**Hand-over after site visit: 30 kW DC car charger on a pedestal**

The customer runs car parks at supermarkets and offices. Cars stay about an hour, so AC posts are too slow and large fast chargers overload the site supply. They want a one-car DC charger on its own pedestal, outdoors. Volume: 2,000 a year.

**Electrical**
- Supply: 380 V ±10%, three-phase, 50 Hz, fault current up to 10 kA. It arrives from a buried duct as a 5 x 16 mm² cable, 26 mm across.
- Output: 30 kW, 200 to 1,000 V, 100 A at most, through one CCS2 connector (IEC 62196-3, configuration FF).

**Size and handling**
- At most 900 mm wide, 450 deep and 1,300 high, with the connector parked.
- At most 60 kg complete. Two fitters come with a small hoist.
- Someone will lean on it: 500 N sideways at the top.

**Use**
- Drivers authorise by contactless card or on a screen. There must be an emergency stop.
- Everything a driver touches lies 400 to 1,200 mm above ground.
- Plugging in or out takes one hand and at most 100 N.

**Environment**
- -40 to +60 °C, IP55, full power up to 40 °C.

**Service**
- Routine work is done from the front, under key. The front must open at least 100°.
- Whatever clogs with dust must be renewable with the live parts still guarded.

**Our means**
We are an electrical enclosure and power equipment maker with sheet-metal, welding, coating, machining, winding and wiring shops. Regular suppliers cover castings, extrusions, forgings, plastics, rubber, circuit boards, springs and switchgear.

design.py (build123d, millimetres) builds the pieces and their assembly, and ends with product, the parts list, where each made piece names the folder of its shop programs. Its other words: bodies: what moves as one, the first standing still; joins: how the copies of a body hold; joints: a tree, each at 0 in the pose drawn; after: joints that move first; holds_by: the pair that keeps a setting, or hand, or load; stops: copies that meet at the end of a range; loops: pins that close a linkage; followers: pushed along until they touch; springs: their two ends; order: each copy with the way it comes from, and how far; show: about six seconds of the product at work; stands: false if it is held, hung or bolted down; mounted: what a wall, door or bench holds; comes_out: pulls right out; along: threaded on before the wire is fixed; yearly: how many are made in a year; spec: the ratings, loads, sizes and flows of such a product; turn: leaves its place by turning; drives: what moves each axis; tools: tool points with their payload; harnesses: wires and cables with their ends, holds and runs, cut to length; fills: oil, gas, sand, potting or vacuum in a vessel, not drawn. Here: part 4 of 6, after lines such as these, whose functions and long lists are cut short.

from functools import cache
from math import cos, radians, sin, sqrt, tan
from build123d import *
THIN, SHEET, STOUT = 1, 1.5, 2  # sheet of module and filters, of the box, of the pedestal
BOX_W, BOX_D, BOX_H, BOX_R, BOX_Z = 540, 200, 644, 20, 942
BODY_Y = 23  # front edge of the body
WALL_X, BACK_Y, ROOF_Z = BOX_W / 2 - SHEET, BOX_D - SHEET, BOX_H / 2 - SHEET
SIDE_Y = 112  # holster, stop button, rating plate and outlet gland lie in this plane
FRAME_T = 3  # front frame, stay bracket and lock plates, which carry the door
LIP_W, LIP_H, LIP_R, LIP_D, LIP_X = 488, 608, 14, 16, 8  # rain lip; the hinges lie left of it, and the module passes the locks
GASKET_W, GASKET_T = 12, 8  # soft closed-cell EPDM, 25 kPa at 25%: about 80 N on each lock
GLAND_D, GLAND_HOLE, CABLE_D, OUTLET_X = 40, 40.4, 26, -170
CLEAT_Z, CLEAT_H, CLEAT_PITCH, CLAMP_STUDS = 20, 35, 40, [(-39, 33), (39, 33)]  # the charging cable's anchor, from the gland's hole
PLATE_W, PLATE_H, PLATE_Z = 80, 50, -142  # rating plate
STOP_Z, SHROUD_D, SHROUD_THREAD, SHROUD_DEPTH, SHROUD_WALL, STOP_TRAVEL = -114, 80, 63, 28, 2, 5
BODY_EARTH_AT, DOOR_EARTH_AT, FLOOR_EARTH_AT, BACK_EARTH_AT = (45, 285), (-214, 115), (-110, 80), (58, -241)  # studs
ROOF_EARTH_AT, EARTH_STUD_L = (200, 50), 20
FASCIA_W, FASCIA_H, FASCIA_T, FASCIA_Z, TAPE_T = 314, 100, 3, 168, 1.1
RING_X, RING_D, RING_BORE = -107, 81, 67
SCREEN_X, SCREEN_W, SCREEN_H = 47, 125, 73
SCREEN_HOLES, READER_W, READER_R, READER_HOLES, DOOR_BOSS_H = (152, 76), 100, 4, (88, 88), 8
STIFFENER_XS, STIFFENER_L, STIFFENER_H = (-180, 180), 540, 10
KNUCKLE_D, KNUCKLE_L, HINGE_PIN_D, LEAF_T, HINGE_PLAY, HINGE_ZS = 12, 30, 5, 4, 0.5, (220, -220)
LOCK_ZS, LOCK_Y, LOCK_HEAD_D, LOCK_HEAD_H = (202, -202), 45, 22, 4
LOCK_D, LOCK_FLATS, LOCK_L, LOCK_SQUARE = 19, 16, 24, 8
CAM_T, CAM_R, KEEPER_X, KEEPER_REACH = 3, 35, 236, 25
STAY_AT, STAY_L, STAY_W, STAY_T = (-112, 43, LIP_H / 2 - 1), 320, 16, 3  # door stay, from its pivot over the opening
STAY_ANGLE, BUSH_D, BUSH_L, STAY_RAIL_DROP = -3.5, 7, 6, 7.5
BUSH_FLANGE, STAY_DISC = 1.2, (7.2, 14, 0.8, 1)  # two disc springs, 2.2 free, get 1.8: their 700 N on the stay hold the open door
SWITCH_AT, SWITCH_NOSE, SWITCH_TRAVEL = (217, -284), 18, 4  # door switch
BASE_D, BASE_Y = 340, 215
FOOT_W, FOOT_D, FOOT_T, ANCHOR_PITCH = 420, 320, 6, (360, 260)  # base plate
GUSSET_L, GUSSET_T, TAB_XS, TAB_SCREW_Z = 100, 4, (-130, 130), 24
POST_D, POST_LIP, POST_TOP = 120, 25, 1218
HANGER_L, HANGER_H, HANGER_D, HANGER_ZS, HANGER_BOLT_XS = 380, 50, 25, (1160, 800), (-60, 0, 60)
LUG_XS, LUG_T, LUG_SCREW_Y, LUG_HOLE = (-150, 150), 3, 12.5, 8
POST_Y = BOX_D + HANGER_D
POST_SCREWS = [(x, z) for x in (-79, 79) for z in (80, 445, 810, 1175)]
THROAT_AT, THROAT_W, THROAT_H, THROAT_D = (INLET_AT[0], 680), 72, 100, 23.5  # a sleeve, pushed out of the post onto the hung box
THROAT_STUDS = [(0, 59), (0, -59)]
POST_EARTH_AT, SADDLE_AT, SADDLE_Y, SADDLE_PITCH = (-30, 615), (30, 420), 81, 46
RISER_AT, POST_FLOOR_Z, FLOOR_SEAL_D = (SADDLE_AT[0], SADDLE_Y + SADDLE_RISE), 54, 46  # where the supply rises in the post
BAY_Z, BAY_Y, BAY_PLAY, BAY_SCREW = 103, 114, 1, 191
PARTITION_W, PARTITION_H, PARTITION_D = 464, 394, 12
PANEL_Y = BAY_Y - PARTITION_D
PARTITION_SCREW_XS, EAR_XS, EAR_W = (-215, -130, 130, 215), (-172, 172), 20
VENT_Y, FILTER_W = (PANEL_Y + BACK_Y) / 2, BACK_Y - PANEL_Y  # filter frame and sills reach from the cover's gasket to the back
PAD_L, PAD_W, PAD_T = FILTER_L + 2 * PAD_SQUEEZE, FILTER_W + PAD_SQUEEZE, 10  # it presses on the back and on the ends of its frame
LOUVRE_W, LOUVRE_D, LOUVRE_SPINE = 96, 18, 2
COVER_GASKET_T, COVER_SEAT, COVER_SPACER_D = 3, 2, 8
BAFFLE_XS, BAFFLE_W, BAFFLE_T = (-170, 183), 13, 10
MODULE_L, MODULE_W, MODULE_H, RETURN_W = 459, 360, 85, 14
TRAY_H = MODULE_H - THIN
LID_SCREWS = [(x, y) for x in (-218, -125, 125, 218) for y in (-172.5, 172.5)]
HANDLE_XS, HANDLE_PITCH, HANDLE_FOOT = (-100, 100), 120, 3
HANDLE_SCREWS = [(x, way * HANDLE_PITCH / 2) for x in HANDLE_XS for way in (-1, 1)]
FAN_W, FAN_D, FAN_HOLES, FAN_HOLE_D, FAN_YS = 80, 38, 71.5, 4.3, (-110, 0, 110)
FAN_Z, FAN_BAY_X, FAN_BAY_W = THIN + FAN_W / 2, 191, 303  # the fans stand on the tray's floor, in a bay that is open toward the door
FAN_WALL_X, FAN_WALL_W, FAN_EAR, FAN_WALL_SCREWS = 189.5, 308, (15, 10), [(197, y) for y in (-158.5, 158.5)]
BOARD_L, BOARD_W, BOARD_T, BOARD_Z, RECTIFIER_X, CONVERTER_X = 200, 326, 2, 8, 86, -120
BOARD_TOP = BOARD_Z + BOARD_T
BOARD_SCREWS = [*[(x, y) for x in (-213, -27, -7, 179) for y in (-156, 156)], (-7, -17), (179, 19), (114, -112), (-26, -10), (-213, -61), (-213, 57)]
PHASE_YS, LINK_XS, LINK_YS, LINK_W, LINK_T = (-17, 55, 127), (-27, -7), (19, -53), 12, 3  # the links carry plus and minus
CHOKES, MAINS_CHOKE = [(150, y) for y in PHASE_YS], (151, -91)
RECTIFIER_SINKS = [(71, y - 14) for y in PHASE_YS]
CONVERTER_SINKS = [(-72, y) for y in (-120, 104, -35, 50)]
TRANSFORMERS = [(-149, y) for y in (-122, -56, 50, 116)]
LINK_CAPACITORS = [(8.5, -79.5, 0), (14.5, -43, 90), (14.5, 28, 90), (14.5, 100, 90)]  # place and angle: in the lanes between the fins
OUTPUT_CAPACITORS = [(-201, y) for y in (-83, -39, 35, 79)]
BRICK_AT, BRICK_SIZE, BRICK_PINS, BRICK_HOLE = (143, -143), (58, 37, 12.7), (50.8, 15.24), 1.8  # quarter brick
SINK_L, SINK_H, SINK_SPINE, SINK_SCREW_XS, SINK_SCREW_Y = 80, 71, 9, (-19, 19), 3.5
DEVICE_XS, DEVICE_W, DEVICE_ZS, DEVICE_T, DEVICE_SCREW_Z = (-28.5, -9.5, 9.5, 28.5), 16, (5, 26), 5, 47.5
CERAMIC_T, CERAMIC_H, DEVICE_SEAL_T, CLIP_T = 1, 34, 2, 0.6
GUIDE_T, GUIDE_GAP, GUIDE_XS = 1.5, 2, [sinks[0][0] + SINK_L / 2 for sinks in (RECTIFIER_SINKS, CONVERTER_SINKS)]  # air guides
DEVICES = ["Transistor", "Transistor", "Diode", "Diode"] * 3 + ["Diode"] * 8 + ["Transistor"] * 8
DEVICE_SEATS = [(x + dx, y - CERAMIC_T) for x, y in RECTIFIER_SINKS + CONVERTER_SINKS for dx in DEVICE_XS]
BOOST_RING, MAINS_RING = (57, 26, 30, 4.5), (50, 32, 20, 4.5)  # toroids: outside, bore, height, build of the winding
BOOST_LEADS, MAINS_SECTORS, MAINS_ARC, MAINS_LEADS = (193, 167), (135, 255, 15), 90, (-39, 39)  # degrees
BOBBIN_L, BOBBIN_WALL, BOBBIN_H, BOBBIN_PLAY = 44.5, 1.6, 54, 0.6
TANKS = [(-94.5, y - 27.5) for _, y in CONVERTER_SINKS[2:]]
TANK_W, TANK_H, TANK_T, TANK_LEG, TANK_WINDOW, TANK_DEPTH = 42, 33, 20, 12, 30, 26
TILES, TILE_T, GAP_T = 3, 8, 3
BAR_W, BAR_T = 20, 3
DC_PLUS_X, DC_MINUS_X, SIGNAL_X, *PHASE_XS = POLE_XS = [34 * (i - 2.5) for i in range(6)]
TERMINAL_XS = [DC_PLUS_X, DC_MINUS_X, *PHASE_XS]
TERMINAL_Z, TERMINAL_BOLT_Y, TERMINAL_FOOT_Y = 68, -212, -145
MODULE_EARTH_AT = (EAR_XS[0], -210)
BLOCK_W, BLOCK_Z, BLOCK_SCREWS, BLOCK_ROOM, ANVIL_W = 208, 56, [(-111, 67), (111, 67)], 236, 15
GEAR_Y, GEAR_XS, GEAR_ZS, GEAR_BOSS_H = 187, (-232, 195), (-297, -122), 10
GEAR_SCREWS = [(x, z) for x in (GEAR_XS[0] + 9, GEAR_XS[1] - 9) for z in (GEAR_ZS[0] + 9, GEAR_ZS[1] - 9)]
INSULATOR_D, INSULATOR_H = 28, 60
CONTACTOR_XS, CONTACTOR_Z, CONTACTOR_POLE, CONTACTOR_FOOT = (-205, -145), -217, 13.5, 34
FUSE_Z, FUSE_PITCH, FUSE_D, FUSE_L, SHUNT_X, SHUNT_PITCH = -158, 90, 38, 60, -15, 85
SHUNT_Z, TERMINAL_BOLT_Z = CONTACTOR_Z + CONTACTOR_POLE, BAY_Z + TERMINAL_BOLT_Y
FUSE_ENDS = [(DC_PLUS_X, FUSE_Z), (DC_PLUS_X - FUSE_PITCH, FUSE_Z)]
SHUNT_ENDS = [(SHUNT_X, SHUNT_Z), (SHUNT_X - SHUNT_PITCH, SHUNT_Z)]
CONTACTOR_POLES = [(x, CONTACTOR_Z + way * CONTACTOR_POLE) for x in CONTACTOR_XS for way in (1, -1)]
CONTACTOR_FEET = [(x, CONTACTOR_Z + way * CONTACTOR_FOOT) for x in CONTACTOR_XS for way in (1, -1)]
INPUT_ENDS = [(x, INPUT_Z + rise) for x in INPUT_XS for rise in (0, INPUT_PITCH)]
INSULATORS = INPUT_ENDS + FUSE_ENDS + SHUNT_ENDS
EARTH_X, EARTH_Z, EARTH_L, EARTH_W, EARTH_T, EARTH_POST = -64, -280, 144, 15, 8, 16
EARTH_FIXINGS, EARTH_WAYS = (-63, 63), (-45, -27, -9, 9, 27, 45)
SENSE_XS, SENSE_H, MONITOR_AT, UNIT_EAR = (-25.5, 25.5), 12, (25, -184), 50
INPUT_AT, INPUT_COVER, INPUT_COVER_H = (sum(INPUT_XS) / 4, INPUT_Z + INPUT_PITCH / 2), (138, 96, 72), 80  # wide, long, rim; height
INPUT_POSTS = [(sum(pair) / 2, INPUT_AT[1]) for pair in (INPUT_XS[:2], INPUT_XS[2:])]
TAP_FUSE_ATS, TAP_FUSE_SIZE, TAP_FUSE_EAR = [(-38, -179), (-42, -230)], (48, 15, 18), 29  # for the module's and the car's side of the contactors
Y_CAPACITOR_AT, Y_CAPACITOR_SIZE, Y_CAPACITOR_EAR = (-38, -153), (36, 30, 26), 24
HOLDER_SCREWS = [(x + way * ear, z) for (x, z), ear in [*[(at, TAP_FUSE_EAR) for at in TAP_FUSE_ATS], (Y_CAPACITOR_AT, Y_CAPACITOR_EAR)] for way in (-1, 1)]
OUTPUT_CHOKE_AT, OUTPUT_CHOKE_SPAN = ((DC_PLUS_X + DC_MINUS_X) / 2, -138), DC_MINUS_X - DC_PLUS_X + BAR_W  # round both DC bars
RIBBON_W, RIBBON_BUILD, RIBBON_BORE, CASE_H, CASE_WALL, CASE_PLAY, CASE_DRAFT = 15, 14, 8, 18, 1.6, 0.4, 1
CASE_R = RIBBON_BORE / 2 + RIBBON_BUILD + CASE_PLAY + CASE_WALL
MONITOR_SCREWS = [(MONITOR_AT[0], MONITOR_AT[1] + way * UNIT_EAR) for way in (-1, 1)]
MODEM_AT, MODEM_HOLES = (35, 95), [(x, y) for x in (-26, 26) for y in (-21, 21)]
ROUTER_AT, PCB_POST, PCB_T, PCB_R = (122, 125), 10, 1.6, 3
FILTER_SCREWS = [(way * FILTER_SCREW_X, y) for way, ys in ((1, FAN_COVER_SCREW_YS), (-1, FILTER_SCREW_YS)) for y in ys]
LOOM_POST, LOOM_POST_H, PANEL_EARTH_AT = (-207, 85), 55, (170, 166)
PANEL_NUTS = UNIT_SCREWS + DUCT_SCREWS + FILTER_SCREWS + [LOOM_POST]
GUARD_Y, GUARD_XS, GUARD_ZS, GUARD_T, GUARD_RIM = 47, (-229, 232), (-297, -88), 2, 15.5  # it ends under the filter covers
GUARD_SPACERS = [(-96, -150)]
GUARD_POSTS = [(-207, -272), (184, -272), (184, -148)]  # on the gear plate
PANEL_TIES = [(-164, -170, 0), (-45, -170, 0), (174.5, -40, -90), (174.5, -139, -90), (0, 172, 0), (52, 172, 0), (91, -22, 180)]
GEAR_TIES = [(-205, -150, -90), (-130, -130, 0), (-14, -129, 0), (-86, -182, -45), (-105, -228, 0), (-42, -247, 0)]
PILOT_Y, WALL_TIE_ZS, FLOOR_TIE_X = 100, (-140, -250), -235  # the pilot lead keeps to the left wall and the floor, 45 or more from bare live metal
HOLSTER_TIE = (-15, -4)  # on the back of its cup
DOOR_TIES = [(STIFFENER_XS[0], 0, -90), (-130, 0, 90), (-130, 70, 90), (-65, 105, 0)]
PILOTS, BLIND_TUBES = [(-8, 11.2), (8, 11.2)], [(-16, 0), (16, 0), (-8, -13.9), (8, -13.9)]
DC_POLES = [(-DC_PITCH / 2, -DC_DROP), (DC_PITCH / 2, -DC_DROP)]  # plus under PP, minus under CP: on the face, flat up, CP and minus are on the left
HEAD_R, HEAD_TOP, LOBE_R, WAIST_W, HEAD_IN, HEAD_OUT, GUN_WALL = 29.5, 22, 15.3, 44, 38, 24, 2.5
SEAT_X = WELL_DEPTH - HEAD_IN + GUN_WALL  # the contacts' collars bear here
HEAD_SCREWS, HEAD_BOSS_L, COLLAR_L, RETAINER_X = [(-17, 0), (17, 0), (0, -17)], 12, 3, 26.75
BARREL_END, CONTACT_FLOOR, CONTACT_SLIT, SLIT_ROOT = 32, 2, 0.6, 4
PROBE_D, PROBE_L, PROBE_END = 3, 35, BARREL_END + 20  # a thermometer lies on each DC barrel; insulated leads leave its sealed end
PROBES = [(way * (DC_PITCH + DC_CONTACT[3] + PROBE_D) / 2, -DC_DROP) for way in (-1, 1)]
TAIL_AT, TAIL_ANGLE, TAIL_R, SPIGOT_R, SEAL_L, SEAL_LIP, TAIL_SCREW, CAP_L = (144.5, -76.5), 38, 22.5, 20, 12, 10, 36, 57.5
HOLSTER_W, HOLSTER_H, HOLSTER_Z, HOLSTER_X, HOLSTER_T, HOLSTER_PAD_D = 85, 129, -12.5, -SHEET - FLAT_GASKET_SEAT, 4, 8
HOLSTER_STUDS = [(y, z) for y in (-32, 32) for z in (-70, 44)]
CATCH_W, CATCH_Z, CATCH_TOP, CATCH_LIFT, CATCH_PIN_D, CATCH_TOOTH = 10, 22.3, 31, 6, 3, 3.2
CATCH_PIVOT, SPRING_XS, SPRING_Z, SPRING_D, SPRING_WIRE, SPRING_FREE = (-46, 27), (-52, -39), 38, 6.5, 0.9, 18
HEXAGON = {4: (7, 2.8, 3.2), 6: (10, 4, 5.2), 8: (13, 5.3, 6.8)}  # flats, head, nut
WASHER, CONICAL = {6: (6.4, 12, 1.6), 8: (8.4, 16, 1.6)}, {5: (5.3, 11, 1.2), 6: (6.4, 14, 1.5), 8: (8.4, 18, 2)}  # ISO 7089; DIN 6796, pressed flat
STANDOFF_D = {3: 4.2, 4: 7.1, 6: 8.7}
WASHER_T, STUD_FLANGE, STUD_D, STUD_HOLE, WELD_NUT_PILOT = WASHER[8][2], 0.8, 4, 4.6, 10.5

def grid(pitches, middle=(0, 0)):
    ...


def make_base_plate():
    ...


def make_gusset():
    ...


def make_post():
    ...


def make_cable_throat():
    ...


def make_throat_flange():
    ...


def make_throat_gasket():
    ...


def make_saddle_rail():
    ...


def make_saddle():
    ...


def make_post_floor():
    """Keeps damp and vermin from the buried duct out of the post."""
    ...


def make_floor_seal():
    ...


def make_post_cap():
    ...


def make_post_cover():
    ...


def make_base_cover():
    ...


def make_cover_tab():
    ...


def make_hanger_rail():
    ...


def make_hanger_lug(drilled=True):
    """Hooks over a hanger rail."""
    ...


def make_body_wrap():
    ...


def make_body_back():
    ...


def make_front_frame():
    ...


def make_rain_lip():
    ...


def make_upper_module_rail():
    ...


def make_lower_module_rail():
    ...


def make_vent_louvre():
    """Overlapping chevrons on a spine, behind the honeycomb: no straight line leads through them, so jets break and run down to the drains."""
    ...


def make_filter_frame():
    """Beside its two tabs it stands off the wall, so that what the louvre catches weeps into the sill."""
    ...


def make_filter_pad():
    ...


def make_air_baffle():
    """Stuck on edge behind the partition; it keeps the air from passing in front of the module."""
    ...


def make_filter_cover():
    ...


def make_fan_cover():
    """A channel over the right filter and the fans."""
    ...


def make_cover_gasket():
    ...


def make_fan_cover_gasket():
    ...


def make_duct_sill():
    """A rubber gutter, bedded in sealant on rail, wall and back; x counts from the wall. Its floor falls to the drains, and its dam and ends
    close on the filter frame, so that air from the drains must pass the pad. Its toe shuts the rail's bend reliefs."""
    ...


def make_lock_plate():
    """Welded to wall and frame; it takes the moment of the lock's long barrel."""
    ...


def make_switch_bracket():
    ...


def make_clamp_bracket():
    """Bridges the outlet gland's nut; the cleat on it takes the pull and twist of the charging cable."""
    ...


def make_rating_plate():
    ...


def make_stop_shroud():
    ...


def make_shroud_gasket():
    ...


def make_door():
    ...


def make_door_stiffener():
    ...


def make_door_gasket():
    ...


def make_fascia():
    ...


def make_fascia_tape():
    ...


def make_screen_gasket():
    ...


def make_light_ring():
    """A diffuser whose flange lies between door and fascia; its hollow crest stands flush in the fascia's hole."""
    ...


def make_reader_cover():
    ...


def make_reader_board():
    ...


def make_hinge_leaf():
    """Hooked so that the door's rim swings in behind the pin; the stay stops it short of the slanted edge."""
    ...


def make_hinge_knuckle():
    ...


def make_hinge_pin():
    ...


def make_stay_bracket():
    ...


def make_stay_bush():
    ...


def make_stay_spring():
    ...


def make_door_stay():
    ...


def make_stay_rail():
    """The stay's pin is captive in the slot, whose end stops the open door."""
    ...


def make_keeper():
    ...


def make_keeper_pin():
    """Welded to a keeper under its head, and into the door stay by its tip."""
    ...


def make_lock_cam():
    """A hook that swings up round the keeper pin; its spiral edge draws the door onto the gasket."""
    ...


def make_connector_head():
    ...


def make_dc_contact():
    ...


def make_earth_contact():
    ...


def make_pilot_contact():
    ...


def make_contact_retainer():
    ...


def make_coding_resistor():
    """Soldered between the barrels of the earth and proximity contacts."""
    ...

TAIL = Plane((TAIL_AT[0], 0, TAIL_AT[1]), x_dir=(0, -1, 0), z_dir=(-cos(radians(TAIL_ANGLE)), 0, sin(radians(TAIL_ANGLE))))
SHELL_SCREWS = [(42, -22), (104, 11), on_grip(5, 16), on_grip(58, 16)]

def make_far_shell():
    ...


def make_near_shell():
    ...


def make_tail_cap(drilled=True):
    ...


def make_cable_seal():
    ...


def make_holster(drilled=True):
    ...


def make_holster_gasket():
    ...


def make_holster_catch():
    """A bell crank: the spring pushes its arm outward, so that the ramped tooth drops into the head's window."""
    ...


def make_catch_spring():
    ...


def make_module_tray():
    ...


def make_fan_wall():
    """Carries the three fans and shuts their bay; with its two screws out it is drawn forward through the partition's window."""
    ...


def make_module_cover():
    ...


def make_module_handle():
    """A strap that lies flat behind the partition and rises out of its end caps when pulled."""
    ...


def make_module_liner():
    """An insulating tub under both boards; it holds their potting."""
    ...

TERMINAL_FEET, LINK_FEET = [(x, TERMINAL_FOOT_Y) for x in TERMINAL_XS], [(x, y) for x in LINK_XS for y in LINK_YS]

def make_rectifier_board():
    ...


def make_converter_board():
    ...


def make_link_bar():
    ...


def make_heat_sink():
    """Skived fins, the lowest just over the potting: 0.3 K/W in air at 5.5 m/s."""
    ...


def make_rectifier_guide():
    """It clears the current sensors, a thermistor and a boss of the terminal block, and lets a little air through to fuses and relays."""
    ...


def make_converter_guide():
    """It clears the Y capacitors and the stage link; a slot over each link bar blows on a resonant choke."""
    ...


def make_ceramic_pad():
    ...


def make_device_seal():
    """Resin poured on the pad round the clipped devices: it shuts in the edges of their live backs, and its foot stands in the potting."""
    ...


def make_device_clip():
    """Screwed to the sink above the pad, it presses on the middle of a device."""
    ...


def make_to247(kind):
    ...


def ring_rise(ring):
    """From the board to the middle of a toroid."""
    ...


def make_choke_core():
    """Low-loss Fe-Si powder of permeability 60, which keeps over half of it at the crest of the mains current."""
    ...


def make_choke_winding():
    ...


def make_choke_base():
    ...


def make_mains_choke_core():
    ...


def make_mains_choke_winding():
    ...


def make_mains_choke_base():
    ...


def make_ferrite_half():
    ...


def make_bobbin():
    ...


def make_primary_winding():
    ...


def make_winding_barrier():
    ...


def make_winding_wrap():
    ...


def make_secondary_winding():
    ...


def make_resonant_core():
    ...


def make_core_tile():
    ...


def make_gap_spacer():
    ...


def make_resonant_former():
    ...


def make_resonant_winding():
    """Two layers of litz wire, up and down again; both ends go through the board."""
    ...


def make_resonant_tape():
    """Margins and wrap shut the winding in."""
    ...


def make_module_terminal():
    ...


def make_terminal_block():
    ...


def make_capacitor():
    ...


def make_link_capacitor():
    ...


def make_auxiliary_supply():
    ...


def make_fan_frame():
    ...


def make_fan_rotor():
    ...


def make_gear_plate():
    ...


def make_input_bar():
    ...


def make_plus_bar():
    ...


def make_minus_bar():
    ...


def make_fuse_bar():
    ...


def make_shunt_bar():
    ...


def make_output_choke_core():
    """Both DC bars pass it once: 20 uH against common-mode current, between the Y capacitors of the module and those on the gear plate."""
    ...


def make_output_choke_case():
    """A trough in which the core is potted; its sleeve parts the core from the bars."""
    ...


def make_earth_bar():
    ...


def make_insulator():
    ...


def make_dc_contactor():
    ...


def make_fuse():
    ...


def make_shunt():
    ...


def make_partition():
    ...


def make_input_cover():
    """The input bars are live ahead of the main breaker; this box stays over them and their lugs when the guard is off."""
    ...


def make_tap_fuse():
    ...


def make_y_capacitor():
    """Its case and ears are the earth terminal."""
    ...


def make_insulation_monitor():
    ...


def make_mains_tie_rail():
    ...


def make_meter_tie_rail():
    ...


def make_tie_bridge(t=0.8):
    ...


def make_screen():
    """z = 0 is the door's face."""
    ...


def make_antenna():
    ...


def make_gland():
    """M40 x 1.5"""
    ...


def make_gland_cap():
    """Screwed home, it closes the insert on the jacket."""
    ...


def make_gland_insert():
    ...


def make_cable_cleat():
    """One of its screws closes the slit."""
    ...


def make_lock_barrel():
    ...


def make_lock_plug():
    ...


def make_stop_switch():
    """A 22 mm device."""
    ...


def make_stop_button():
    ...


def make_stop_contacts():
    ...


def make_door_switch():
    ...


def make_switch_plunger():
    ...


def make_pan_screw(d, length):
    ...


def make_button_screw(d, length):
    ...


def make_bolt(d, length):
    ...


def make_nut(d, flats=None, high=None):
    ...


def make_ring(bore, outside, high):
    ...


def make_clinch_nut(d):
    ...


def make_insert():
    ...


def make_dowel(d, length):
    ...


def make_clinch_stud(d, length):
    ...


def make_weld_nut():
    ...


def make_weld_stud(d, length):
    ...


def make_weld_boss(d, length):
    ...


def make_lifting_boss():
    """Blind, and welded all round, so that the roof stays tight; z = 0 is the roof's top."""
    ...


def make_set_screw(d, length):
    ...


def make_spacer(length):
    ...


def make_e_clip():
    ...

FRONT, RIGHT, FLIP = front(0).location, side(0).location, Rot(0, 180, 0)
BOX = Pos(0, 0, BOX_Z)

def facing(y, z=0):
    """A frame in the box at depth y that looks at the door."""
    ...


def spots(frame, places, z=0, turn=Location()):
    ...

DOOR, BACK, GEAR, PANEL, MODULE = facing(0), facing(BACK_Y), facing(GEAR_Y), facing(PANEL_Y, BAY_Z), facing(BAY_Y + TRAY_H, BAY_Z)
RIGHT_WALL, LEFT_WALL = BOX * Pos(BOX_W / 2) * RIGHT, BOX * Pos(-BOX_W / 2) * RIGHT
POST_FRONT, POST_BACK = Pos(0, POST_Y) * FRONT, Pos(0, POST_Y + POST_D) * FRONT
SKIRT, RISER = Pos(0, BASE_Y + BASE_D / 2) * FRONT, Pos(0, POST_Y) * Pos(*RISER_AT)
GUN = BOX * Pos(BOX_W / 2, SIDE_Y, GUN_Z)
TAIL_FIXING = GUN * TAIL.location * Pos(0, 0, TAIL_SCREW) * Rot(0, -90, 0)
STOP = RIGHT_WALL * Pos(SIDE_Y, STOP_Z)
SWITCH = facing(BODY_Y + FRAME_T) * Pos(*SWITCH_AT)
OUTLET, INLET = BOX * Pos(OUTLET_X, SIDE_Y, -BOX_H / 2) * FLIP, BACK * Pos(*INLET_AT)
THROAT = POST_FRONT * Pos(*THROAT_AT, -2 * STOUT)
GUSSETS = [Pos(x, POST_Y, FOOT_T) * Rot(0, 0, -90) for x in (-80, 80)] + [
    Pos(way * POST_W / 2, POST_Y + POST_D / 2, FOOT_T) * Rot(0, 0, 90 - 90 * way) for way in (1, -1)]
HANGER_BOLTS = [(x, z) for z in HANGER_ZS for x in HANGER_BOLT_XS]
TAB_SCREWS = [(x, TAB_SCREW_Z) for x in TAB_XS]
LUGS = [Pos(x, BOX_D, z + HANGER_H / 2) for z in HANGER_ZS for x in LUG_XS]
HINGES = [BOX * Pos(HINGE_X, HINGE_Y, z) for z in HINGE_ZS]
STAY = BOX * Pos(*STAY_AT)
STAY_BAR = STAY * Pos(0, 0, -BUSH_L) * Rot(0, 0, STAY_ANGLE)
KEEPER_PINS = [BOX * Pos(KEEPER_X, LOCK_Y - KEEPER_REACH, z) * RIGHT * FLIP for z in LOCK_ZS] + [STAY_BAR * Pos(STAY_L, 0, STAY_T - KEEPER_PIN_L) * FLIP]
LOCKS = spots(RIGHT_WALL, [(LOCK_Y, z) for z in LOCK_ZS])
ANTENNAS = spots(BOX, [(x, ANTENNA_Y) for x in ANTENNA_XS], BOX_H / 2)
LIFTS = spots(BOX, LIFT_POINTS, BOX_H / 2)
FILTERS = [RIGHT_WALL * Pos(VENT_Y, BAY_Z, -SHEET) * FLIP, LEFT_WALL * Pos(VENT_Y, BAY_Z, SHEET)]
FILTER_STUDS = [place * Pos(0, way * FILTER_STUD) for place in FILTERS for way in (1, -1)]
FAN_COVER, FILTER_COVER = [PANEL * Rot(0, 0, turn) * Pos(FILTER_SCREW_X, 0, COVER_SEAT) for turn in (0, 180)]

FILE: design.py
SILLS = [BOX * Pos(way * WALL_X, VENT_Y, BAY_Z + z) * Rot(over, 0, 90 + 90 * way)
         for z, over in ((MODULE_W / 2 + BAY_PLAY, 180), (-MODULE_W / 2, 0)) for way in (1, -1)]
EARTH_STUDS = [LEFT_WALL * Pos(*BODY_EARTH_AT, SHEET), DOOR * Pos(*DOOR_EARTH_AT, -SHEET) * FLIP, POST_FRONT * Pos(*POST_EARTH_AT, -STOUT) * FLIP,
               BOX * Pos(*FLOOR_EARTH_AT, -ROOF_Z), facing(BOX_D) * Pos(*BACK_EARTH_AT) * FLIP, BOX * Pos(*ROOF_EARTH_AT, ROOF_Z) * FLIP]
EARTH_SEATS = [at * Pos(0, 0, STUD_FLANGE + WASHER_T + HEXAGON[6][2]) for at in EARTH_STUDS]
EAR_SCREWS, PARTITION_SCREWS, BAY_NUTS = (
    [(x, way * BAY_SCREW) for way in (1, -1) for x in xs] for xs in (EAR_XS, PARTITION_SCREW_XS, EAR_XS + PARTITION_SCREW_XS))
DOOR_BOSSES = grid(SCREEN_HOLES, (SCREEN_X, FASCIA_Z)) + grid(READER_HOLES, (RING_X, FASCIA_Z))
FANS = [MODULE * Pos(MODULE_L / 2, y, FAN_Z) * RIGHT for y in FAN_YS]
SINKS = spots(MODULE, RECTIFIER_SINKS + CONVERTER_SINKS, BOARD_TOP)
DEVICE_PLACES = spots(MODULE, DEVICE_SEATS, BOARD_TOP)
CORES = spots(MODULE, TRANSFORMERS, BOARD_TOP + BOBBIN_H / 2)
TANK_CORES = spots(MODULE, TANKS, BOARD_TOP + TANK_H)
TANK_TILES, TANK_GAPS = ([at * Pos(0, 0, (i - (count - 1) / 2) * (TILE_T + GAP_T)) for at in TANK_CORES for i in range(count)] for count in (TILES, TILES + 1))
TOROIDS, MAINS_TOROID = spots(MODULE, CHOKES, BOARD_TOP), MODULE * Pos(*MAINS_CHOKE, BOARD_TOP)
TERMINAL_BOLTS = [(x, TERMINAL_BOLT_Y) for x in TERMINAL_XS]
MODULE_EARTH, PANEL_EARTH = BONDS = [MODULE * Pos(*MODULE_EARTH_AT, MODULE_H), PANEL * Pos(*PANEL_EARTH_AT)]
TERMINAL_SEATS, LINK_SEATS = spots(MODULE, TERMINAL_FEET, BOARD_TOP + BAR_T), spots(MODULE, LINK_FEET, BOARD_TOP + LINK_T)
BAR_TOP = INSULATOR_H + BAR_T
BAR_BOLTS = spots(GEAR, INPUT_ENDS + CONTACTOR_POLES[::2], BAR_TOP) + spots(GEAR, CONTACTOR_POLES[1::2], INSULATOR_H)
FUSE_BOLTS = spots(GEAR, FUSE_ENDS + SHUNT_ENDS, BAR_TOP + BAR_T)
MODULE_BOLTS = spots(MODULE, TERMINAL_BOLTS[:2], TERMINAL_Z + 2 * BAR_T) + spots(MODULE, TERMINAL_BOLTS[2:], TERMINAL_Z + BAR_T)
SHUNT, MONITOR = GEAR * Pos(SHUNT_X - SHUNT_PITCH / 2, SHUNT_Z, BAR_TOP), GEAR * Pos(*MONITOR_AT) * Rot(0, 0, 90)

SENSE_SCREWS, CONTACTORS = spots(SHUNT, [(x, 0) for x in SENSE_XS], SENSE_H), spots(GEAR, [(x, CONTACTOR_Z) for x in CONTACTOR_XS])
SCREEN, MODEM, ROUTER = DOOR * Pos(SCREEN_X, FASCIA_Z), PANEL * Pos(*MODEM_AT, PCB_POST - SHEET), PANEL * Pos(*ROUTER_AT)
STOP_BLOCK, SADDLE_SEAT = STOP * Pos(0, 0, -SHROUD_DEPTH - SHROUD_WALL), POST_FRONT * Pos(0, 0, -SADDLE_Y)
CLAMP = BOX * Pos(OUTLET_X, SIDE_Y, -ROOF_Z)
SADDLE, CLEAT = SADDLE_SEAT * Pos(*SADDLE_AT) * FLIP, CLAMP * Pos(0, 0, CLEAT_Z) * FRONT
SADDLE_EARS, CLEAT_SCREWS = ([at * Pos(way * pitch / 2) for way in (1, -1)] for at, pitch in ((SADDLE, SADDLE_PITCH), (CLEAT, CLEAT_PITCH)))
OUTPUT_CHOKE = GEAR * Pos(*OUTPUT_CHOKE_AT, INSULATOR_H + BAR_T / 2) * Rot(-90, 0, 0)
MOUNTS = [frame * Pos(x, y) * Rot(0, 0, way) for frame, ties in ((PANEL, PANEL_TIES), (GEAR, GEAR_TIES)) for x, y, way in ties]
MOUNTS += [GUN * Pos(-HEAD_IN - GUN_WALL, *HOLSTER_TIE) * Rot(0, -90, 0) * Rot(0, 0, 180)]
MOUNTS += [*spots(LEFT_WALL, [(PILOT_Y, z) for z in WALL_TIE_ZS], SHEET, Rot(0, 0, -90)), BOX * Pos(FLOOR_TIE_X, PILOT_Y, -ROOF_Z)]
MOUNTS += [OUTPUT_CHOKE * Pos(0, -CASE_R, CASE_H) * Rot(90 + CASE_DRAFT, 0, 0) * Pos(0, -CASE_H / 2)]
BRIDGES = [DOOR * Pos(x, y, -SHEET - STIFFENER_H * (x in STIFFENER_XS)) * Rot(0, 0, way) * Rot(180, 0, 0) for x, y, way in DOOR_TIES]
TAP_FUSES, Y_CAPACITOR = spots(GEAR, TAP_FUSE_ATS), GEAR * Pos(*Y_CAPACITOR_AT)
EARTH_BAR = GEAR * Pos(EARTH_X, EARTH_Z, EARTH_POST - SHEET)
EARTH_BOLTS = spots(EARTH_BAR, [(x, 0) for x in EARTH_FIXINGS + EARTH_WAYS], EARTH_T)


def copies(piece, places, z=0):
    return [place * Pos(0, 0, z) * piece for place in places]


if __name__ == "__main__":
    assembly = Compound(children=[
        BOX * make_body_wrap(),  # Body wrap-1
        facing(BOX_D) * make_body_back(),  # Body back-1
        facing(BODY_Y) * make_front_frame(),  # Front frame-1
        facing(BODY_Y) * Pos(LIP_X) * make_rain_lip(),  # Rain lip-1
        BOX * Pos(0, 0, BAY_Z) * make_upper_module_rail(),  # Upper module rail-1
        BOX * Pos(0, 0, BAY_Z) * make_lower_module_rail(),  # Lower module rail-1
        *copies(make_clinch_nut(4), spots(facing(BAY_Y + SHEET, BAY_Z), BAY_NUTS, 0, FLIP)),  # Bay nut
        *copies(make_hanger_lug(), LUGS),  # Hanger lug
        *copies(make_lifting_boss(), LIFTS),  # Lifting boss
        *copies(make_set_screw(8, 10), LIFTS),  # Blanking screw
        *copies(make_hinge_leaf(), [at * Pos(0, 0, z) for at in HINGES for z in (-KNUCKLE_L / 2 - LEAF_T, KNUCKLE_L / 2 + HINGE_PLAY)]),  # Hinge leaf
        SWITCH * make_switch_bracket(),  # Switch bracket-1
        *copies(make_weld_boss(6, GEAR_BOSS_H), spots(BACK, GEAR_SCREWS)),  # Gear plate boss
        *copies(make_weld_stud(6, EARTH_STUD_L), EARTH_STUDS),  # Earth stud
        *copies(make_ring(*WASHER[6]), EARTH_STUDS, STUD_FLANGE),  # Earth washer
        *copies(make_nut(6), EARTH_STUDS, STUD_FLANGE + WASHER_T),  # Earth nut
        *copies(make_ring(*CONICAL[6]), EARTH_SEATS),  # Lug washer
        *copies(make_nut(6), EARTH_SEATS, CONICAL[6][2]),  # Lug nut
        *copies(make_clinch_stud(4, 10), FILTER_STUDS, -SHEET),  # Filter stud
        *copies(make_vent_louvre(), FILTERS),  # Vent louvre
        *copies(make_filter_pad(), [BOX * Pos(way * (WALL_X - LOUVRE_D - PAD_T / 2), PANEL_Y + PAD_W / 2, BAY_Z) * RIGHT for way in (1, -1)]),  # Filter pad
        *copies(make_filter_frame(), FILTERS),  # Filter frame
        *copies(make_nut(4), FILTER_STUDS, THIN),  # Filter nut
        *copies(make_duct_sill(), SILLS),  # Duct sill
        *copies(make_antenna(), ANTENNAS),  # Antenna
        *copies(make_nut(12, 17, 4), ANTENNAS, -SHEET - 4),  # Antenna nut
        *copies(make_gland(), [OUTLET, INLET]),  # Cable gland
        *copies(make_gland_insert(), [OUTLET, INLET]),  # Gland insert
        *copies(make_gland_cap(), [OUTLET, INLET]),  # Gland cap
        *copies(make_nut(GLAND_D, 46, 5), [OUTLET, INLET], -SHEET - 5),  # Gland nut
        CLAMP * make_clamp_bracket(),  # Clamp bracket-1
        *copies(make_clinch_stud(4, 10), spots(CLAMP, CLAMP_STUDS, -SHEET)),  # Clamp stud
        *copies(make_nut(4), spots(CLAMP, CLAMP_STUDS, STOUT)),  # Clamp nut
        *copies(make_clinch_nut(5), [at * FLIP for at in CLEAT_SCREWS], CLEAT_H / 2 + STOUT),  # Cleat nut
        CLEAT * make_cable_cleat(),  # Cable cleat-1
        *copies(make_pan_screw(5, 40), CLEAT_SCREWS, CLEAT_H / 2),  # Cleat screw
        LEFT_WALL * Pos(SIDE_Y, PLATE_Z) * FLIP * make_rating_plate(),  # Rating plate-1
        STOP * make_stop_shroud(),  # Stop shroud-1
        STOP * make_shroud_gasket(),  # Shroud gasket-1
        STOP * Pos(0, 0, -SHEET - 6) * make_ring(SHROUD_THREAD, 70, 6),  # Shroud nut-1
        STOP * Pos(0, 0, -SHROUD_DEPTH) * make_stop_switch(),  # Stop switch-1
        STOP * Pos(0, 0, -SHROUD_DEPTH) * make_stop_button(),  # Stop button-1
        STOP_BLOCK * make_stop_contacts(),  # Stop contacts-1
        SWITCH * make_door_switch(),  # Door switch-1
        facing(SHEET) * Pos(*SWITCH_AT) * make_switch_plunger(),  # Switch plunger-1
        SWITCH * make_nut(12, 15, 3),  # Switch nut-1
        *copies(make_lock_plate(), LOCKS, -SHEET),  # Lock plate
        *copies(make_lock_barrel(), LOCKS),  # Lock barrel
        *copies(make_lock_plug(), LOCKS),  # Lock plug
        *copies(make_nut(LOCK_D, 22, 4), LOCKS, -SHEET - FRAME_T - 4),  # Lock nut
        *copies(make_lock_cam(), LOCKS, -LOCK_L),  # Lock cam
        *copies(make_pan_screw(5, 8), [at * FLIP for at in LOCKS], LOCK_L + CAM_T),  # Cam screw

        DOOR * make_door(),  # Door-1
        *copies(make_door_stiffener(), spots(DOOR, [(x, 0) for x in STIFFENER_XS], -SHEET, FLIP)),  # Door stiffener
        *copies(make_hinge_knuckle(), HINGES),  # Hinge knuckle
        *copies(make_hinge_pin(), HINGES, KNUCKLE_L / 2 + HINGE_PLAY + LEAF_T),  # Hinge pin
        *copies(make_e_clip(), [at * FLIP for at in HINGES], KNUCKLE_L / 2 + LEAF_T + 0.25),  # Hinge clip
        *copies(make_keeper(), [BOX * Pos(KEEPER_X, SHEET, z) for z in LOCK_ZS]),  # Keeper
        *copies(make_keeper_pin(), KEEPER_PINS),  # Keeper pin
        STAY * make_stay_bracket(),  # Stay bracket-1
        STAY * Pos(0, 0, FRAME_T) * make_clinch_nut(5),  # Stay nut-1
        STAY * make_stay_bush(),  # Stay bush-1
        STAY_BAR * make_door_stay(),  # Door stay-1
        *copies(make_stay_spring(), [STAY_BAR * Pos(0, 0, STAY_T + STAY_DISC[3]) * turn for turn in (FLIP, Pos())]),  # Stay spring
        STAY_BAR * FLIP * make_button_screw(5, 12),  # Stay screw-1
        STAY * Pos(0, 0, -STAY_RAIL_DROP) * make_stay_rail(),  # Stay rail-1
        DOOR * Pos(LIP_X, 0, -SHEET - GASKET_T) * make_door_gasket(),  # Door gasket-1
        DOOR * Pos(0, FASCIA_Z) * make_fascia_tape(),  # Fascia tape-1
        DOOR * Pos(0, FASCIA_Z, TAPE_T) * make_fascia(),  # Fascia-1
        DOOR * Pos(RING_X, FASCIA_Z, TAPE_T) * make_light_ring(),  # Light ring-1
        DOOR * Pos(RING_X, FASCIA_Z, TAPE_T) * make_reader_cover(),  # Reader cover-1
        DOOR * Pos(RING_X, FASCIA_Z, -SHEET - DOOR_BOSS_H - PCB_T) * make_reader_board(),  # Reader board-1
        SCREEN * make_screen(),  # Screen-1
        SCREEN * Pos(0, 0, -SHEET) * make_screen_gasket(),  # Screen gasket-1
        *copies(make_weld_boss(3, DOOR_BOSS_H), spots(DOOR, DOOR_BOSSES, -SHEET, FLIP)),  # Door boss
        *copies(make_tie_bridge(), BRIDGES),  # Tie bridge
        *copies(make_pan_screw(3, 6), spots(DOOR, DOOR_BOSSES, -SHEET - DOOR_BOSS_H - PCB_T, FLIP)),  # Door screw

        Pos(0, BASE_Y) * make_base_plate(),  # Base plate-1
        Pos(0, POST_Y) * make_post(),  # Post-1
        Pos(0, POST_Y, POST_TOP) * make_post_cap(),  # Post cap-1
        Pos(0, POST_Y, POST_FLOOR_Z) * make_post_floor(),  # Post floor-1
        RISER * Pos(0, 0, POST_FLOOR_Z) * make_floor_seal(),  # Floor seal-1
        THROAT * make_cable_throat(),  # Cable throat-1
        THROAT * make_throat_flange(),  # Throat flange-1
        *copies(make_clinch_stud(4, 10), spots(THROAT, THROAT_STUDS, 2 * STOUT, FLIP)),  # Throat stud
        *copies(make_nut(4), spots(THROAT, THROAT_STUDS, 0, FLIP)),  # Throat nut
        POST_FRONT * Pos(*THROAT_AT, HANGER_D - GASKET_T) * make_throat_gasket(),  # Throat gasket-1
        SADDLE_SEAT * Pos(0, SADDLE_AT[1]) * make_saddle_rail(),  # Saddle rail-1
        *copies(make_clinch_nut(5), [at * FLIP for at in SADDLE_EARS], STOUT),  # Saddle nut
        SADDLE * make_saddle(),  # Saddle clamp-1
        *copies(make_pan_screw(5, 8), SADDLE_EARS, SHEET),  # Saddle screw
        *copies(make_gusset(), GUSSETS),  # Gusset
        *copies(make_cover_tab(), [Pos(x, BASE_Y + BASE_D / 2 - SHEET, FOOT_T) for x in TAB_XS]),  # Cover tab
        *copies(make_clinch_nut(5), spots(SKIRT, TAB_SCREWS, SHEET + STOUT)),  # Tab nut
        Pos(0, BASE_Y) * make_base_cover(),  # Base cover-1
        *copies(make_button_screw(5, 10), spots(SKIRT, TAB_SCREWS, 0, FLIP)),  # Base screw
        *copies(make_clinch_nut(5), spots(POST_BACK, POST_SCREWS, STOUT)),  # Post nut
        POST_BACK * make_post_cover(),  # Post cover-1
        *copies(make_button_screw(5, 10), spots(POST_BACK, POST_SCREWS, -THIN, FLIP)),  # Post screw
        *copies(make_weld_nut(), spots(POST_FRONT, HANGER_BOLTS, -STOUT, FLIP)),  # Weld nut
        *copies(make_hanger_rail(), [Pos(0, BOX_D, z) for z in HANGER_ZS]),  # Hanger rail
        *copies(make_ring(*WASHER[8]), spots(POST_FRONT, HANGER_BOLTS, STOUT)),  # Hanger washer
        *copies(make_bolt(8, 16), spots(POST_FRONT, HANGER_BOLTS, STOUT + WASHER_T)),  # Hanger bolt
        *copies(make_clinch_nut(6), [at * Pos(0, LUG_SCREW_Y, -STOUT) * FLIP for at in LUGS]),  # Hanger nut
        *copies(make_ring(*WASHER[6]), [at * Pos(0, LUG_SCREW_Y, LUG_T) for at in LUGS]),  # Hook washer
        *copies(make_button_screw(6, 12), [at * Pos(0, LUG_SCREW_Y, LUG_T + WASHER_T) for at in LUGS]),  # Lug screw

        GUN * make_holster(),  # Holster-1
        GUN * Pos(-SHEET) * RIGHT * make_holster_gasket(),  # Holster gasket-1
        *copies(make_clinch_stud(4, 12), spots(GUN * RIGHT, HOLSTER_STUDS, 0, FLIP)),  # Holster stud
        *copies(make_nut(4), spots(GUN * RIGHT, HOLSTER_STUDS, HOLSTER_X - HOLSTER_T, FLIP)),  # Holster nut
        GUN * make_holster_catch(),  # Holster catch-1
        GUN * Pos(CATCH_PIVOT[0], 8, CATCH_PIVOT[1]) * FRONT * make_dowel(CATCH_PIN_D, 16),  # Catch pin-1
        GUN * Pos(SPRING_XS[0], 0, SPRING_Z) * RIGHT * make_catch_spring(),  # Catch spring-1
        GUN * make_connector_head(),  # Connector head-1
        *copies(make_dc_contact(), spots(GUN * RIGHT, DC_POLES, SEAT_X)),  # DC contact
        GUN * Pos(SEAT_X) * RIGHT * make_earth_contact(),  # Earth contact-1
        *copies(make_pilot_contact(), spots(GUN * RIGHT, PILOTS, SEAT_X)),  # Pilot contact
        GUN * make_contact_retainer(),  # Contact retainer-1
        *copies(make_pan_screw(3.5, 13), spots(GUN * RIGHT, HEAD_SCREWS, SEAT_X + HEAD_BOSS_L + GUN_WALL)),  # Head screw
        *copies(make_dowel(PROBE_D, PROBE_L), spots(GUN * RIGHT, PROBES, PROBE_END - PROBE_L)),  # Temperature sensor
        GUN * Pos(BARREL_END - 1.3) * make_coding_resistor(),  # Coding resistor-1
        GUN * make_near_shell(),  # Near shell-1
        GUN * make_far_shell(),  # Far shell-1
        *copies(make_pan_screw(2.9, 13), spots(GUN * FRONT, SHELL_SCREWS, -3, FLIP)),  # Shell screw
        GUN * TAIL.location * Pos(0, 0, GUN_WALL) * make_cable_seal(),  # Cable seal-1
        GUN * TAIL.location * make_tail_cap(),  # Tail cap-1
        TAIL_FIXING * Pos(0, 0, SPIGOT_R - 0.1) * make_insert(),  # Tail insert-1
        TAIL_FIXING * Pos(0, 0, TAIL_R + 0.3) * make_pan_screw(3, 6),  # Tail screw-1

        MODULE * make_module_tray(),  # Module tray-1
        MODULE * Pos(0, 0, THIN) * make_module_liner(),  # Module liner-1
        *copies(make_ring(3, STANDOFF_D[3], BOARD_Z), spots(MODULE, BOARD_SCREWS)),  # Board standoff
        *copies(make_clinch_nut(3), spots(MODULE, LID_SCREWS, TRAY_H - THIN, FLIP)),  # Lid nut
        MODULE * Pos(RECTIFIER_X, 0, BOARD_Z) * make_rectifier_board(),  # Rectifier board-1
        MODULE * Pos(CONVERTER_X, 0, BOARD_Z) * make_converter_board(),  # Converter board-1
        *copies(make_pan_screw(3, 6), spots(MODULE, BOARD_SCREWS, BOARD_TOP)),  # Board screw
        *copies(make_heat_sink(), SINKS),  # Heat sink
        *copies(make_pan_screw(3, 8), [at * Pos(x, SINK_SCREW_Y, -BOARD_T) * FLIP for at in SINKS for x in SINK_SCREW_XS]),  # Sink screw
        *copies(make_ceramic_pad(), SINKS),  # Ceramic pad
        *copies(make_to247("Transistor"), [at for at, kind in zip(DEVICE_PLACES, DEVICES) if kind == "Transistor"]),  # Transistor
        *copies(make_to247("Diode"), [at for at, kind in zip(DEVICE_PLACES, DEVICES) if kind == "Diode"]),  # Diode
        *copies(make_device_clip(), [at * Pos(0, CERAMIC_T) for at in DEVICE_PLACES]),  # Device clip
        *copies(make_pan_screw(3, 6), [at * Pos(0, CERAMIC_T - CLIP_T, DEVICE_SCREW_Z) * FRONT for at in DEVICE_PLACES]),  # Device screw
        *copies(make_device_seal(), [at * FRONT for at in SINKS], CERAMIC_T),  # Device seal
        MODULE * Pos(GUIDE_XS[0], 0, BOARD_TOP) * RIGHT * make_rectifier_guide(),  # Rectifier guide-1
        MODULE * Pos(GUIDE_XS[1], 0, BOARD_TOP) * RIGHT * make_converter_guide(),  # Converter guide-1
        *copies(make_choke_base(), TOROIDS),  # Choke base
        *copies(make_choke_core(), TOROIDS, ring_rise(BOOST_RING)),  # Choke core
        *copies(make_choke_winding(), TOROIDS, ring_rise(BOOST_RING)),  # Choke winding
        MAINS_TOROID * make_mains_choke_base(),  # Mains choke base-1
        MAINS_TOROID * Pos(0, 0, ring_rise(MAINS_RING)) * make_mains_choke_core(),  # Mains choke core-1
        *copies(make_mains_choke_winding(), [MAINS_TOROID * Rot(0, 0, angle) for angle in MAINS_SECTORS], ring_rise(MAINS_RING)),  # Mains choke winding
        *copies(make_bobbin(), CORES),  # Bobbin
        *copies(make_primary_winding(), CORES),  # Primary winding
        *copies(make_winding_barrier(), CORES),  # Winding barrier
        *copies(make_secondary_winding(), CORES),  # Secondary winding
        *copies(make_winding_wrap(), CORES),  # Winding wrap
        *copies(make_ferrite_half(), [at * Pos(0, 0, -BOBBIN_PLAY / 2) * turn for at in CORES for turn in (Location(), FLIP)]),  # Ferrite half
        *copies(make_resonant_core(), [at * turn for at in TANK_CORES for turn in (FLIP, Location())]),  # Resonant core
        *copies(make_core_tile(), TANK_TILES),  # Core tile
        *copies(make_gap_spacer(), TANK_GAPS),  # Gap spacer
        *copies(make_resonant_former(), TANK_CORES),  # Resonant former
        *copies(make_resonant_winding(), TANK_CORES),  # Resonant winding
        *copies(make_resonant_tape(), TANK_CORES),  # Resonant tape
        *copies(make_link_capacitor(), [MODULE * Pos(x, y, BOARD_TOP) * Rot(0, 0, angle) for x, y, angle in LINK_CAPACITORS]),  # Link capacitor
        *copies(make_capacitor(), spots(MODULE, OUTPUT_CAPACITORS, BOARD_TOP)),  # Output capacitor
        MODULE * Pos(*BRICK_AT, BOARD_TOP) * make_auxiliary_supply(),  # Auxiliary supply-1
        MODULE * make_terminal_block(),  # Terminal block-1
        *copies(make_pan_screw(2.9, 9.5), spots(MODULE * Pos(0, -MODULE_W / 2) * FRONT, BLOCK_SCREWS)),  # Block screw
        *copies(make_module_terminal(), spots(MODULE, [(x, 0) for x in TERMINAL_XS])),  # Module terminal
        *copies(make_clinch_nut(6), spots(MODULE, TERMINAL_BOLTS, TERMINAL_Z, FLIP)),  # Terminal nut
        *copies(make_clinch_nut(5), spots(MODULE, TERMINAL_FEET, BOARD_Z, FLIP)),  # Board nut
        *copies(make_ring(*CONICAL[5]), TERMINAL_SEATS + LINK_SEATS),  # Foot washer
        *copies(make_pan_screw(5, 10), TERMINAL_SEATS, CONICAL[5][2]),  # Terminal screw
        *copies(make_link_bar(), spots(MODULE, [(sum(LINK_XS) / 2, y) for y in LINK_YS], BOARD_TOP)),  # Link bar
        *copies(make_clinch_nut(5), spots(MODULE, LINK_FEET, BOARD_Z, FLIP)),  # Link nut
        *copies(make_pan_screw(5, 10), LINK_SEATS, CONICAL[5][2]),  # Link screw
        MODULE * make_fan_wall(),  # Fan wall-1
        *copies(make_clinch_nut(4), spots(MODULE, FAN_WALL_SCREWS, TRAY_H, FLIP)),  # Fan wall nut
        *copies(make_pan_screw(4, 6), spots(MODULE, FAN_WALL_SCREWS, MODULE_H + THIN)),  # Fan wall screw
        *copies(make_fan_frame(), FANS),  # Fan frame
        *copies(make_fan_rotor(), FANS),  # Fan rotor

        *copies(make_pan_screw(5, 12), [spot for at in FANS for spot in spots(at, grid((FAN_HOLES, FAN_HOLES)), THIN)]),  # Fan screw
        MODULE * Pos(0, 0, TRAY_H) * make_module_cover(),  # Module cover-1
        *copies(make_clinch_nut(4), spots(MODULE, HANDLE_SCREWS, TRAY_H, FLIP)),  # Handle nut
        *copies(make_module_handle(), spots(MODULE, [(x, 0) for x in HANDLE_XS], MODULE_H)),  # Module handle
        *copies(make_pan_screw(4, 6), spots(MODULE, HANDLE_SCREWS, MODULE_H + HANDLE_FOOT)),  # Handle screw
        *copies(make_clinch_nut(5), [at * Pos(0, 0, -t) * FLIP for at, t in zip(BONDS, (THIN, SHEET))]),  # Bonding nut
        *copies(make_ring(*CONICAL[5]), BONDS),  # Bonding washer
        *copies(make_pan_screw(5, 10), BONDS, CONICAL[5][2]),  # Bonding screw
        *copies(make_pan_screw(3, 6), spots(MODULE, LID_SCREWS, MODULE_H)),  # Lid screw
        *copies(make_pan_screw(4, 10), spots(MODULE, EAR_SCREWS, MODULE_H)),  # Module screw

        GEAR * make_gear_plate(),  # Gear plate-1
        *copies(make_pan_screw(6, 8), spots(GEAR, GEAR_SCREWS)),  # Gear plate screw
        *copies(make_insulator(), spots(GEAR, INSULATORS)),  # Insulator
        *copies(make_button_screw(8, 12), spots(GEAR, INSULATORS, -SHEET, FLIP)),  # Insulator screw
        *copies(make_dc_contactor(), CONTACTORS),  # DC contactor
        *copies(make_clinch_nut(5), spots(GEAR, CONTACTOR_FEET, -SHEET, FLIP)),  # Contactor nut
        *copies(make_pan_screw(5, 12), spots(GEAR, CONTACTOR_FEET, 6)),  # Contactor screw
        *copies(make_input_bar(), spots(GEAR, INPUT_ENDS[::2], INSULATOR_H)),  # Input bar
        GEAR * Pos(DC_PLUS_X, TERMINAL_BOLT_Z, INSULATOR_H) * make_plus_bar(),  # Plus bar-1
        GEAR * Pos(DC_MINUS_X, TERMINAL_BOLT_Z, INSULATOR_H) * make_minus_bar(),  # Minus bar-1
        OUTPUT_CHOKE * make_output_choke_case(),  # Output choke case-1
        OUTPUT_CHOKE * Pos(0, 0, CASE_WALL) * make_output_choke_core(),  # Output choke core-1
        GEAR * Pos(*FUSE_ENDS[1], INSULATOR_H) * make_fuse_bar(),  # Fuse bar-1
        GEAR * Pos(*SHUNT_ENDS[1], INSULATOR_H) * make_shunt_bar(),  # Shunt bar-1
        GEAR * Pos(DC_PLUS_X - FUSE_PITCH / 2, FUSE_Z, BAR_TOP) * make_fuse(),  # Fuse-1
        SHUNT * make_shunt(),  # Shunt-1
        *copies(make_pan_screw(4, 6), SENSE_SCREWS),  # Sense screw
        MONITOR * make_insulation_monitor(),  # Insulation monitor-1
        *copies(make_clinch_nut(4), spots(GEAR, MONITOR_SCREWS, -SHEET, FLIP)),  # Monitor nut
        *copies(make_pan_screw(4, 8), spots(GEAR, MONITOR_SCREWS, 1.5)),  # Monitor screw
        *copies(make_ring(*CONICAL[8]), BAR_BOLTS + FUSE_BOLTS),  # Bar washer
        *copies(make_bolt(8, 16), BAR_BOLTS, CONICAL[8][2]),  # Bar bolt
        *copies(make_bolt(8, 20), FUSE_BOLTS, CONICAL[8][2]),  # Fuse bolt
        *copies(make_ring(*CONICAL[6]), MODULE_BOLTS + EARTH_BOLTS),  # Terminal washer
        *copies(make_bolt(6, 12), MODULE_BOLTS, CONICAL[6][2]),  # Terminal bolt
        *copies(make_ring(6, STANDOFF_D[6], EARTH_POST), spots(EARTH_BAR, [(x, 0) for x in EARTH_FIXINGS], -EARTH_POST)),  # Earth standoff
        EARTH_BAR * make_earth_bar(),  # Earth bar-1
        *copies(make_bolt(6, 16), EARTH_BOLTS, CONICAL[6][2]),  # Earth bolt
        *copies(make_clinch_nut(4), spots(GEAR, GUARD_POSTS + INPUT_POSTS, -SHEET, FLIP)),  # Guard nut
        *copies(make_spacer(INPUT_COVER_H), spots(GEAR, INPUT_POSTS)),  # Input post
        GEAR * Pos(*INPUT_AT, INPUT_COVER_H) * make_input_cover(),  # Input cover-1
        *copies(make_pan_screw(4, 8), spots(GEAR, INPUT_POSTS, INPUT_COVER_H + GUARD_T)),  # Input screw
        *copies(make_tap_fuse(), TAP_FUSES),  # Tap fuse
        Y_CAPACITOR * make_y_capacitor(),  # Y capacitor-1
        *copies(make_clinch_nut(4), spots(GEAR, HOLDER_SCREWS, -SHEET, FLIP)),  # Holder nut
        *copies(make_pan_screw(4, 8), spots(GEAR, HOLDER_SCREWS, 1.5)),  # Holder screw
        *copies(make_spacer(GEAR_Y - GUARD_Y), spots(GEAR, GUARD_POSTS)),  # Guard post

        PANEL * make_partition(),  # Partition-1
        PANEL * make_mains_tie_rail(),  # Mains tie rail-1
        PANEL * make_meter_tie_rail(),  # Meter tie rail-1
        *copies(make_air_baffle(), spots(PANEL, [(x, 0) for x in BAFFLE_XS], -SHEET - BAFFLE_W / 2, Rot(0, 90, 0))),  # Air baffle
        *copies(make_pan_screw(4, 10), spots(PANEL, PARTITION_SCREWS, SHEET - PARTITION_D)),  # Partition screw
        *copies(make_clinch_nut(4), spots(PANEL, PANEL_NUTS + GUARD_SPACERS, -SHEET, FLIP)),  # Panel nut
        FAN_COVER * make_fan_cover(),  # Fan cover-1
        FAN_COVER * make_fan_cover_gasket(),  # Fan cover gasket-1
        FILTER_COVER * make_filter_cover(),  # Filter cover-1
        FILTER_COVER * make_cover_gasket(),  # Cover gasket-1
        *copies(make_ring(4.3, COVER_SPACER_D, COVER_SEAT), spots(PANEL, FILTER_SCREWS)),  # Cover spacer
        *copies(make_pan_screw(4, 8), spots(PANEL, FILTER_SCREWS, COVER_SEAT + THIN)),  # Filter screw
